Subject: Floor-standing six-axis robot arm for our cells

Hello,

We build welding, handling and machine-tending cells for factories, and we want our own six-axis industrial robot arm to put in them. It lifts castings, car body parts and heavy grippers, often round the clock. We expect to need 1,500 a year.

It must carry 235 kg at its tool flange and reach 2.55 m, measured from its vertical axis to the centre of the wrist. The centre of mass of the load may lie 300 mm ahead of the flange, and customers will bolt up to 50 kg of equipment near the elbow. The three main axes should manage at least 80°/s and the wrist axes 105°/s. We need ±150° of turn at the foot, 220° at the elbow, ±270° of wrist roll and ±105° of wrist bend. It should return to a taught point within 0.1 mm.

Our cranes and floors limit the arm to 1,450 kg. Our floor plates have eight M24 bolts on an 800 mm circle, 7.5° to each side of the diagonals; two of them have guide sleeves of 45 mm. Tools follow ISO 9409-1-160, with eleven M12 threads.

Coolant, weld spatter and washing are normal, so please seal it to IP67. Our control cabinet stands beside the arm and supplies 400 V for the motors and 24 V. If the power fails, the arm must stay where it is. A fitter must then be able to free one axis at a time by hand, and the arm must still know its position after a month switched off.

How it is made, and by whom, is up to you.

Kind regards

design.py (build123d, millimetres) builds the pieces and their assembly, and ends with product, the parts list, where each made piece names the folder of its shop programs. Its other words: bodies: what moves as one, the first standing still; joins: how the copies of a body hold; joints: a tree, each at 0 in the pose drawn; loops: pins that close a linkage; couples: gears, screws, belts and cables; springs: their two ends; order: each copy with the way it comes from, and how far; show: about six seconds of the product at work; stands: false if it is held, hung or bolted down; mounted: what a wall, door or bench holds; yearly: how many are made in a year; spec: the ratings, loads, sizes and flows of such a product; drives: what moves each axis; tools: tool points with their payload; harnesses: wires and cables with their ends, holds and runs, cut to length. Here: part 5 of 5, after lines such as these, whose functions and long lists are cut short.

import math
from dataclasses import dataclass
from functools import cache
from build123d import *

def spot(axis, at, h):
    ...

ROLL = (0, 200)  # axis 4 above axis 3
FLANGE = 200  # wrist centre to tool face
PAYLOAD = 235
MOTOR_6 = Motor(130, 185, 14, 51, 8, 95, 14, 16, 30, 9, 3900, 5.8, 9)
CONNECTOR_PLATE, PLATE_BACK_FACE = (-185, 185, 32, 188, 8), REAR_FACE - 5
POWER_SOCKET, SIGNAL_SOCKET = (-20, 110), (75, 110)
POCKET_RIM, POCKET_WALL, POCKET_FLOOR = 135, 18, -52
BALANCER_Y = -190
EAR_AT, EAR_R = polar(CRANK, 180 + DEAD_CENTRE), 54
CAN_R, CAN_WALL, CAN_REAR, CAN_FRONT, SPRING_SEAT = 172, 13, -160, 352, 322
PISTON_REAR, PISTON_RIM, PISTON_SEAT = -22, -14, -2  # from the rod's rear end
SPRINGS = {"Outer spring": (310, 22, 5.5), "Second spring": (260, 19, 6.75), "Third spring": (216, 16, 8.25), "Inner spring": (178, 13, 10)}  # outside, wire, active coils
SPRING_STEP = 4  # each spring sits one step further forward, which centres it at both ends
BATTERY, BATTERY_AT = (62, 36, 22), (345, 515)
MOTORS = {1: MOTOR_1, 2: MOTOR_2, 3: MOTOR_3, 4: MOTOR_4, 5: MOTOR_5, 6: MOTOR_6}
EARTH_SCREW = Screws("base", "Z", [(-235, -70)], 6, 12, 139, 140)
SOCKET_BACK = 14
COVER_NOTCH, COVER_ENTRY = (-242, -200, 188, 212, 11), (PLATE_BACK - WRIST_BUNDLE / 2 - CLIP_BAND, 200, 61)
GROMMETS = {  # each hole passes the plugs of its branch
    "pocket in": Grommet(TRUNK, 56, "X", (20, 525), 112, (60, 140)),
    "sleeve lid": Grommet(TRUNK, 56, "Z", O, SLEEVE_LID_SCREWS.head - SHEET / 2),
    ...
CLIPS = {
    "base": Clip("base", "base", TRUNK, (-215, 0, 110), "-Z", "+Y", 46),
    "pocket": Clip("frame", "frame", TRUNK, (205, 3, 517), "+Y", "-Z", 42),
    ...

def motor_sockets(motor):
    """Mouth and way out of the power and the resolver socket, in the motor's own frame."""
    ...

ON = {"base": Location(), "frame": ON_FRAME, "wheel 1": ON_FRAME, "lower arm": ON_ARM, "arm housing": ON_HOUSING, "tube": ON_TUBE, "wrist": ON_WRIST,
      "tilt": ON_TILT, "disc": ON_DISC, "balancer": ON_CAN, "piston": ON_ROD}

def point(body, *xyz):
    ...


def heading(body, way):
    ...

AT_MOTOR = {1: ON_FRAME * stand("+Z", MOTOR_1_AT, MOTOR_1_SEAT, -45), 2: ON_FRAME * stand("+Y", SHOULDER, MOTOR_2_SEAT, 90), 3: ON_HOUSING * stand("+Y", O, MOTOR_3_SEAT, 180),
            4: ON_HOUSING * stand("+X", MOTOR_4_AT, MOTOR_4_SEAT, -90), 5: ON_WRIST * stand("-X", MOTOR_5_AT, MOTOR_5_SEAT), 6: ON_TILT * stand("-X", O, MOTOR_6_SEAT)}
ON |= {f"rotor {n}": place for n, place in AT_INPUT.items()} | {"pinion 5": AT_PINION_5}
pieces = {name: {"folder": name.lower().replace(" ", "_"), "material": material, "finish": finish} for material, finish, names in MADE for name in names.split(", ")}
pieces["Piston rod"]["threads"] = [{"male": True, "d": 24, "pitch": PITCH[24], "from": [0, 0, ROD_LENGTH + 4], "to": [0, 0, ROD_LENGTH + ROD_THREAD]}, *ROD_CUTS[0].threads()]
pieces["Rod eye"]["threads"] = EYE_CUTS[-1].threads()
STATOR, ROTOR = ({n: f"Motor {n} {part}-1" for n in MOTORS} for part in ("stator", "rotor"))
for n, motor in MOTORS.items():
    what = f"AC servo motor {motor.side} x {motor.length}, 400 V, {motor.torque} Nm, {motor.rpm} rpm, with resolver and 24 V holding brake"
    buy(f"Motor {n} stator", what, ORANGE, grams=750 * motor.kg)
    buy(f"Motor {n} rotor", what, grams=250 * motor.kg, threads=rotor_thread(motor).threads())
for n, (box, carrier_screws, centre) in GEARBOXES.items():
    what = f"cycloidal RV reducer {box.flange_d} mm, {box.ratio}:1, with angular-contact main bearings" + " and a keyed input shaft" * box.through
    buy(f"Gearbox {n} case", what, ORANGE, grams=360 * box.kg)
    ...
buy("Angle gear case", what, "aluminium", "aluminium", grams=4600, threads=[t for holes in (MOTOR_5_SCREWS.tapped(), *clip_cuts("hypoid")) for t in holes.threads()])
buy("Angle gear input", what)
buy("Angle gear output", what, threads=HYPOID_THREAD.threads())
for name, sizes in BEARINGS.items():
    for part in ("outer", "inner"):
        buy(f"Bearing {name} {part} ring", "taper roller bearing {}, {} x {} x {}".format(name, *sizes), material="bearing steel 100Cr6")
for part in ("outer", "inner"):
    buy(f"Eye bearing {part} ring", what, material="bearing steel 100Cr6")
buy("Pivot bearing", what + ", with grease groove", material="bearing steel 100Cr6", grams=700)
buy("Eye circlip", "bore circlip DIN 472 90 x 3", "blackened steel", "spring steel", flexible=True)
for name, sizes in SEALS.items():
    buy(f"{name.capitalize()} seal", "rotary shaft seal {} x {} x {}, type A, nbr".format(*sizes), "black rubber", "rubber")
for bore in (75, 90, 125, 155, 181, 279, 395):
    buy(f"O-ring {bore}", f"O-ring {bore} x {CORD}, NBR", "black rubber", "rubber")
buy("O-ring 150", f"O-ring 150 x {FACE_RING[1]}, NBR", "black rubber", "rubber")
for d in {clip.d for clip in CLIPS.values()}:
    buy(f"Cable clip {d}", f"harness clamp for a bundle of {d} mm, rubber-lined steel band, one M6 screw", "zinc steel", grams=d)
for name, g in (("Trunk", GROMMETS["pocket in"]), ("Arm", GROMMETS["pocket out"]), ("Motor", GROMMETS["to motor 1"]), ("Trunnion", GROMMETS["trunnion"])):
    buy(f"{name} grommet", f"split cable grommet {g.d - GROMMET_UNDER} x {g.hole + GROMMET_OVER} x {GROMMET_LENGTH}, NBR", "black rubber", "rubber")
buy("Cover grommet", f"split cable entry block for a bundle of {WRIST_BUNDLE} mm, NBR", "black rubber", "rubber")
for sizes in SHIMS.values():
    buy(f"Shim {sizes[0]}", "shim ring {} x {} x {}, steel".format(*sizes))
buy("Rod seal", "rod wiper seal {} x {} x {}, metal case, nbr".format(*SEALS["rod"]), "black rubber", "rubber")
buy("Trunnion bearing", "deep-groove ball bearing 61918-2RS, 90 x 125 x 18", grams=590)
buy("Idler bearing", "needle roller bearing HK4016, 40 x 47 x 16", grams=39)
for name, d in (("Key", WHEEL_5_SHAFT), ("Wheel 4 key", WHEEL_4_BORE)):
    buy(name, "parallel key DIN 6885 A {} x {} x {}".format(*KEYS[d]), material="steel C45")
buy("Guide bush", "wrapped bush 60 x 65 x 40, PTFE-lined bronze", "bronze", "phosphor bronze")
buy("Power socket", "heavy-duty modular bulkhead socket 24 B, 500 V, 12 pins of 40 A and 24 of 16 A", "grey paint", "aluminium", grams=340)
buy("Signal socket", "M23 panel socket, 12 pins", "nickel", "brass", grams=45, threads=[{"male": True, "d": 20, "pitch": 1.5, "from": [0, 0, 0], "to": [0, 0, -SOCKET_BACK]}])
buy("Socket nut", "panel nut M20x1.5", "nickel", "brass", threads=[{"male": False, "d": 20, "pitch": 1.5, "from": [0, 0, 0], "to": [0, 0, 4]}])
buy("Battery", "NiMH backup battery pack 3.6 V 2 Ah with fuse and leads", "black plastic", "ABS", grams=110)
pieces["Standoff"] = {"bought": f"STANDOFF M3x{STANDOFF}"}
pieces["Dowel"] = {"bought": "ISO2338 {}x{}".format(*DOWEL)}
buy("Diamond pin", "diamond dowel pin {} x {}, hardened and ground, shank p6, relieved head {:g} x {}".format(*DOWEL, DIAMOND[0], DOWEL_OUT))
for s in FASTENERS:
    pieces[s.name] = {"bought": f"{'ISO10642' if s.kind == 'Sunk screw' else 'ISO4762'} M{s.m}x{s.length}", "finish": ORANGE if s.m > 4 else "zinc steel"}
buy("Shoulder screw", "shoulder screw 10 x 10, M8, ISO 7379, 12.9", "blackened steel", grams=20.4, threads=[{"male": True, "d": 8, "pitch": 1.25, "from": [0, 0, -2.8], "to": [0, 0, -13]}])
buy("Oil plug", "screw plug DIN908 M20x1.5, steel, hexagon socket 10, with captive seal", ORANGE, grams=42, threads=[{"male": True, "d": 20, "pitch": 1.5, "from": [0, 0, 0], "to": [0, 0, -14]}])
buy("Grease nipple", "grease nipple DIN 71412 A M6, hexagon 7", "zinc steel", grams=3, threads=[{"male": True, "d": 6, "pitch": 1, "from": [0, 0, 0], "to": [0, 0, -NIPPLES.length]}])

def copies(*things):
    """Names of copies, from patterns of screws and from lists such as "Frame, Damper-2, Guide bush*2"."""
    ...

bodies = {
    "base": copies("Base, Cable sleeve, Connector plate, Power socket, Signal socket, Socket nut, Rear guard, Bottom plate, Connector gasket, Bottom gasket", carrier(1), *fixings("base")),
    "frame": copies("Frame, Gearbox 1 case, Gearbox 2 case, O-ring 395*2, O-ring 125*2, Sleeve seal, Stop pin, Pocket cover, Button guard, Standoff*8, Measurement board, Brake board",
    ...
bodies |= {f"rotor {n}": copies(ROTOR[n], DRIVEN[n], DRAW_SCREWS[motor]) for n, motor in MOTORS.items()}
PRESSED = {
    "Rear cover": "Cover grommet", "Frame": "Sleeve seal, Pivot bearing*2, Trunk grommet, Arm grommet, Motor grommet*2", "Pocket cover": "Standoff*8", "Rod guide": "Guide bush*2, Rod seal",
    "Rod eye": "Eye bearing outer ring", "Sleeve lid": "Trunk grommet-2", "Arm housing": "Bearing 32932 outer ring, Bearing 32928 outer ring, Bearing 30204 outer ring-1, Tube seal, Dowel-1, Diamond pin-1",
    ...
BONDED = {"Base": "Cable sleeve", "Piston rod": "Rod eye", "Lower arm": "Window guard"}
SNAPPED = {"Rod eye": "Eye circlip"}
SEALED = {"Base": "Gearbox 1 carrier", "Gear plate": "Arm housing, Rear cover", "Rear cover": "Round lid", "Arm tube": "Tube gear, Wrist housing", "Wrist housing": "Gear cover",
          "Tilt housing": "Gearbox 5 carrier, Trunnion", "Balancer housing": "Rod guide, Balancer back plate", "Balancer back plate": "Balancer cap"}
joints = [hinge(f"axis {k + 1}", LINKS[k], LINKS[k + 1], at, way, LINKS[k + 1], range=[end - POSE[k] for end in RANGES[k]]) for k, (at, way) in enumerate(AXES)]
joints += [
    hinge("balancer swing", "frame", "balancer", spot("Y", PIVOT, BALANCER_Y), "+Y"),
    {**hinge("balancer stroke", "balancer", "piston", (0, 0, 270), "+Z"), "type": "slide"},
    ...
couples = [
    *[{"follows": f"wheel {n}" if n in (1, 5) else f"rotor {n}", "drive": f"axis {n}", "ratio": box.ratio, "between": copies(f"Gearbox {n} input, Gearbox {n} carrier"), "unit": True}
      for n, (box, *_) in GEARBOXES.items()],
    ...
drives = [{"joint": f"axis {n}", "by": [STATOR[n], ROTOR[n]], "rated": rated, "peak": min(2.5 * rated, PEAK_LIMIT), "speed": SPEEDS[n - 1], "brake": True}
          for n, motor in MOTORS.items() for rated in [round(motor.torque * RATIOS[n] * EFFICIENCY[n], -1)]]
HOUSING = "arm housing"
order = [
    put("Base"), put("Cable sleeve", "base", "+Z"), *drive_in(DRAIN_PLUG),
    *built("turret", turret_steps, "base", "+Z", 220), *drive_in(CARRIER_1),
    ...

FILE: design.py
# ---------------------------------------------------------------- Harness
# The drives, the fused 24 V supplies and the two-channel stop chain stand in the controller's cabinet; a stop opens the drives'
# contactors, and one monitored channel each opens RELEASE+ and RELEASE-, so that all six brakes fall in.
#   Motors 1 to 6: 3 x 400 V from one drive each, 2.5 times the rated current for seconds, but about twice for motor 2; power socket pins 1 to 24, a screened torsion cable to each motor.
#   +24V_BRAKE, 0V, RELEASE+ and RELEASE-: 24 V, 3 A; power socket pins 25 to 28, to the brake board; a pair from there to each motor's power plug.
#   The battery pack for a dead cabinet has its plus on pin 25 and its minus on pins 26 and 27; pin 28, RELEASE+, stays dead, or all six brakes could open at once.
#   +24V: 0.2 A, with the RS-422 link; signal socket to the measurement board, which feeds and reads each resolver by a screened cable.
#   VBAT: 3.6 V from the battery keeps the turn counts. PE: power socket pin 29 to the base.
#   Screens: those of the motor cables lie on PE at both ends, by power socket pins 30 to 35; those of the signal cables have pins, which the board joins to the frame.
# The drives guard the windings by their current; the thermistor loop is left out
MOTOR_WIRE = {1: 4, 2: 6, 3: 4, 4: 2.5, 5: 0.75, 6: 0.75}  # mm2
BRAKE_AMPS = {1: 0.6, 2: 0.6, 3: 0.6, 4: 0.4, 5: 0.4, 6: 0.4}
LINK_NETS = ["+24V", "GND", "TX+", "TX-", "RX+", "RX-", "SCREEN"]
BRAKE_NETS = ["+24V_BRAKE", "RELEASE-", "0V", "RELEASE+"]
PAIRS = ["white", "brown", "green", "yellow", "grey", "pink", "screen"]
KINDS = ("motor", "resolver")
PHASES = {"U": "black", "V": "brown", "W": "grey", "PE": "green-yellow"}


def resolver_nets(n):
    return [f"EXC{(n + 1) // 2}", "GND", f"SIN{n}+", f"SIN{n}-", f"COS{n}+", f"COS{n}-", "SCREEN"]


def paired_pin(k, pins, first=1):
    """The pin of a cable's kth core in a two-row plug: the cores of a pair lie above each other."""
    return first + k // 2 + pins // 2 * (k % 2)


def resolver_pin(n, k):
    return paired_pin(k, 24, 1 + 4 * ((n - 1) % 3))


ON |= {f"motor {n}": place for n, place in AT_MOTOR.items()}
ends = {  # only pins 1 to 12 of the power socket take 40 A, the others 16
    "power": {"on": "Connector plate-1", "drawn": "Power socket-1", "by": "heavy-duty 36", "amps": 40, "at": [PLATE_BACK_FACE + SOCKET_BACK, *POWER_SOCKET], "out": [1, 0, 0], "fitted_in_place": True},
    "signal": {"on": "Connector plate-1", "drawn": "Signal socket-1", "by": "M23 12", "at": [PLATE_BACK_FACE + SOCKET_BACK, *SIGNAL_SOCKET], "out": [1, 0, 0], "fitted_in_place": True},
    "earth": {"on": copies(EARTH_SCREW)[0], "after": copies(EARTH_SCREW)[0], "by": "ring M6", "at": [*EARTH_SCREW.points[0], EARTH_SCREW.joint], "out": [-1, 0, 0], "row": [0, 0, -1]},
    "link": {"board": "Measurement board-1", "ref": "J1"},
    "resolvers 1": {"board": "Measurement board-1", "ref": "J2", "keyed": "sleeve marked 1-3"},
    "resolvers 4": {"board": "Measurement board-1", "ref": "J3", "keyed": "sleeve marked 4-6"},
    "brake supply": {"board": "Brake board-1", "ref": "J1"},
    "brakes": {"board": "Brake board-1", "ref": "J2"},
}
wires = [["PE", "power.29", "earth.1", "2.5 mm2 green-yellow"]]
cables = [
    {"kind": "6x0.25 screened robot cable, twisted pairs", "from": "signal", "to": "link", "cores": [[net, str(k + 1), str(paired_pin(k, 8)), PAIRS[k], 0.2 * (k < 2)] for k, net in enumerate(LINK_NETS)]},
    {"kind": "4x0.75 robot cable", "from": "power", "to": "brake supply", "cores": [[net, str(25 + k), str(k + 1), PAIRS[k], 3] for k, net in enumerate(BRAKE_NETS)]},
]
for n, motor in MOTORS.items():
    plugs = ("M40 8" if n == 2 else "M23 8", "M17 8") if n < 5 else ("Mini-Fit 2x4", "Micro-Fit 2x4")
    for kind, plug, (at, out) in zip(KINDS, plugs, motor_sockets(motor)):
        ends[f"{kind} {n}"] = {"on": STATOR[n], "by": plug, "at": point(f"motor {n}", *at), "out": heading(f"motor {n}", out), "row": heading(f"motor {n}", "+X" if n < 5 else "+Z")}
    cores = [[phase + str(n) * (phase != "PE"), str(4 * n - 3 + k), str(k + 1), colour, motor.amps * (phase != "PE")] for k, (phase, colour) in enumerate(PHASES.items())]
    cables.append({"kind": f"4x{MOTOR_WIRE[n]} screened PTFE robot cable 600 V", "from": "power", "to": f"motor {n}", "cores": [*cores, ["PE", str(29 + n), "7", "screen 0.75 mm2", 0]]})
    wires += [[net, f"brakes.{pin}", f"motor {n}.{5 + k}", f"0.5 mm2 PTFE flex 600 V {colour}", BRAKE_AMPS[n]] for k, (net, pin, colour) in enumerate(((f"BRAKE{n}", n, "red"), ("RELEASE-", n + 6, "blue")))]
    cables.append({"kind": "6x0.14 screened robot cable, twisted pairs", "from": f"resolvers {1 if n < 4 else 4}", "to": f"resolver {n}",
                   "cores": [[net, str(resolver_pin(n, k)), str(k + 1), PAIRS[k], 0.02 * (k < 2)] for k, net in enumerate(resolver_nets(n))]})

holds = {name: {"by": copies(clip)[0], "at": point(clip.body, *clip.at), "along": heading(clip.body, clip.along)} for name, clip in CLIPS.items()}
for (name, g), copy in zip(GROMMETS.items(), copies("Trunk grommet*2, Arm grommet, Motor grommet*2, Trunnion grommet")):
    holds[name] = {"by": copy, "at": point(g.body, *spot(g.axis, g.centre, g.middle)), "along": heading(g.body, "+" + g.axis)}
holds["rear cover"] = {"by": "Cover grommet-1", "at": point(HOUSING, *COVER_ENTRY), "along": heading(HOUSING, "+Z")}
for hold in holds.values():  # the harness is drawn in first; clips and split grommets are closed round it
    hold["after"] = hold["by"]
del holds["trunnion"]["after"]


def led(body, *points):
    return [point(body, *p) for p in points]


def sleeved(*via, cover="braid"):
    return {"via": list(via), "cover": "orange " + cover}


runs = [
    sleeved("power", 204, "base"), ["signal", 218, "base"], ["power", 188, "earth"],
    sleeved("base", 1350, *led("base", (-130, -45, 100), (-30, -160, 90), (120, -130, 80), (165, 0, 70), (100, 80, 70), (20, 50, 110), (0, 5, 200), (0, 0, 280)),
            "sleeve lid"),  # a loop in the base shares the turn of axis 1 with the twist in the sleeve
    sleeved("sleeve lid", 172, *led("frame", (28, 10, 496)), "pocket in"),
    sleeved("pocket in", 96, "pocket"),
    ["pocket", 305, *led("frame", (270, 25, 500), (240, 55, 510), (175, 70, 502)), "link"],
    ["pocket", 265, *led("frame", (265, 20, 505), (240, 55, 505), (200, 75, 500)), "resolvers 1"],
    ["pocket", 265, *led("frame", (255, 20, 505), (245, 70, 500)), "resolvers 4"],
    ["pocket", 200, *led("frame", (255, 20, 490), (230, 65, 460)), "brake supply"],
    sleeved("pocket", 235, *led("frame", (290, 15, 490), (330, 65, 458)), "brakes"),
    sleeved("pocket", 305, *led("frame", (270, 0, 495), (275, 15, 455), (215, 40, 448), (165, 66, 462)), "to motor 1"),
    sleeved("pocket", 250, *led("frame", (280, 15, 500), (300, 70, 510), (286, 86, 555)), "to motor 2"),
    sleeved("pocket", 205, *led("frame", (275, 12, 497), (325, -5, 465)), "pocket out"),
    *[sleeved("to motor 1", 245, *led("frame", (40, 72, 462), (-20, 66, 475)), f"{kind} 1") for kind in KINDS],
    *[sleeved("to motor 2", length, *led("frame", (296, 115, 645), (310, 180, 662)), f"{kind} 2") for kind, length in zip(KINDS, (268, 288))],
    sleeved("pocket out", 940, *led("frame", (335, -170, 450), (335, -280, 520), (335, -305, 660)), *led("lower arm", (10, -295, 40), (38, -290, 330)), "lower arm"),  # bends about axis 2
    sleeved("lower arm", 1260, *led("lower arm", (60, -300, 640), (10, -245, 800), (-80, -170, 860)), "elbow", cover="sleeve"),  # lies round axis 3 in a wear sleeve
    *[sleeved("elbow", length, f"{kind} 3") for kind, length in zip(KINDS, (215, 245))],
    sleeved("elbow", 146, "housing"),
    *[sleeved("housing", 455, *led(HOUSING, (-180, 140, -15), (-110, 230, 22)), f"{kind} 4") for kind in KINDS],
    sleeved("housing", 245, *led(HOUSING, (-212, 155, -12)), "rear cover"), ["rear cover", 36, "gear plate"],
    sleeved("gear plate", 1380, *led(HOUSING, (-244, 182, 145), (-256, 130, 170), (-256, 55, 190), (-215, 0, 200), (0, *ROLL), (380, *ROLL)), *led("wrist", (-580, 58, 22), (-420, 60, 24)), "hypoid"),  # twists in axis 4
    *[sleeved("hypoid", 235, *led("wrist", (-262, 85, 18), (-305, 122, 5), (-355, 105, 0)), f"{kind} 5") for kind in KINDS],
    *[["hypoid", length, f"{kind} 6"] for kind, length in zip(KINDS, (65, 75))],
]

# Motor 6 comes with fine leads: single PTFE cores, and three thin pairs, of which those of sine and cosine are screened.
# The trunnion's grommet grips them; one open bend under the wrist's cable cover takes the twist of axis 5, and they plug into the main harness
tail_ends = {"lead": {**ends["motor 6"], "by": "lead", "at": point("tilt", 0, MOTOR_6.side / 2 + 2, 0), "pitch": 1.8}}
BEND = [(-110, 155, -38), (-65, 169, -24), (-20, 153, -7)]
tail_runs = [sleeved("prong", 212, *led("wrist", *BEND), "trunnion"), ["trunnion", 38, "lead"], *[[f"{kind} plug", length, "prong"] for kind, length in zip(KINDS, (155, 145))]]
for kind, z in zip(KINDS, (18, 0)):
    pair = {"by": ends[f"{kind} 6"]["by"], "body": "wrist", "at": point("wrist", -262, 106, z), "row": heading("wrist", "+X")}
    ends[f"{kind} 6"] = {**pair, "out": heading("wrist", "-Y"), "mates": f"Axis 6 leads.{kind} plug"}
    tail_ends[f"{kind} plug"] = {**pair, "out": heading("wrist", "+Y"), "mates": f"Axes 1 to 6.{kind} 6", "fitted_in_place": True}
tail_wires = [[net, f"motor plug.{pin}", f"lead.{pin}", f"{MOTOR_WIRE[6]} mm2 PTFE flex 600 V {PHASES[net.rstrip('6')]}", amps] for net, _, pin, _, amps in cables[-2]["cores"]]
tail_wires += [[net, f"motor plug.{end[-1]}", f"lead.{end[-1]}", *rest] for net, _, end, *rest in wires if end.startswith("motor 6")]
*tail_cores, tail_screen = [[net, pin, str(int(pin) + len(tail_wires)), *rest] for net, _, pin, *rest in cables[-1]["cores"]]

tail_cables = [{"kind": f"2x0.08 {'screened ' * screened}PTFE robot cable, twisted pair", "from": "resolver plug", "to": "lead", "cores": tail_cores[2 * k:2 * k + 2] + [tail_screen] * screened}
               for k, screened in enumerate((False, True, True))]
harnesses = [
    {"name": "Axis 6 leads", "after": "@wrist", "ends": tail_ends, "holds": {name: holds.pop(name) for name in ("prong", "trunnion")}, "runs": tail_runs, "wires": tail_wires, "cables": tail_cables},
    {"name": "Axes 1 to 6", "after": "@wrist", "ends": ends, "holds": holds, "runs": runs, "wires": wires, "cables": cables},
    {"name": "Battery lead", "after": "Battery-1",
     "ends": {"pack": {"on": "Battery-1", "by": "lead", "at": point("frame", BATTERY_AT[0] - BATTERY[0] / 2, POCKET_RIM - 15, BATTERY_AT[1] + 10), "out": heading("frame", "-X"), "row": [0, 0, 1]},
              "board": {"board": "Measurement board-1", "ref": "J4"}},
     "runs": [["pack", 85, *led("frame", (275, 95, 542)), "board"]],
     "wires": [["VBAT", "pack.1", "board.1", "AWG24 red", 0.05], ["GND", "pack.2", "board.2", "AWG24 black", 0.05]]},
]

product = {
    "name": "Six-axis industrial robot, 235 kg at 2.55 m",
    "yearly": 1500,
    "pieces": pieces,
    "bodies": bodies,
    "joins": [[name, copies(seat)[0], how] for how, seats in (("press", PRESSED), ("snap", SNAPPED), ("glue", BONDED), ("glue", SEALED)) for seat, names in seats.items() for name in copies(names)],
    "joints": joints,
    "loops": [{"between": ["piston", "lower arm"], "at": point("lower arm", *spot("Y", EAR_AT, BALANCER_Y)), "axis": heading("frame", "+Y")}],
    "couples": couples,
    "drives": drives,
    "springs": [{"copy": name, "from": ["balancer", point("balancer", 0, 0, SPRING_SEAT + k * SPRING_STEP)], "to": ["piston", point("piston", 0, 0, PISTON_SEAT + k * SPRING_STEP)]}
                for k, name in enumerate(copies(*SPRINGS))],
    "tools": [{"on": "Tool disc-1", "at": point("disc", FLANGE, 0, 0), "payload_kg": PAYLOAD}],
    "harnesses": harnesses,
    "order": order,
    "show": [
        {"move": {"axis 2": -30, "axis 3": -25, "axis 4": -102, "axis 5": 10}, "seconds": 1.2},
        {"move": {"axis 1": -100, "axis 6": 180}, "seconds": 1.4},
        {"move": {"axis 2": 20, "axis 3": -22, "axis 5": -40}, "seconds": 1},
        {"move": {"axis 2": -35, "axis 3": -45, "axis 5": -130, "axis 6": -60}, "seconds": 1.4},
        {"move": {f"axis {n}": 0 for n in MOTORS}, "seconds": 1.5},
    ],
    "stands": False,
    "mounted": ["Base-1"],
    "spec": {"grams": 1318000, "volts": 400, "mates": [["Tool disc-1", "PCD 160"], ["Base-1", "PCD 800"]]},
}
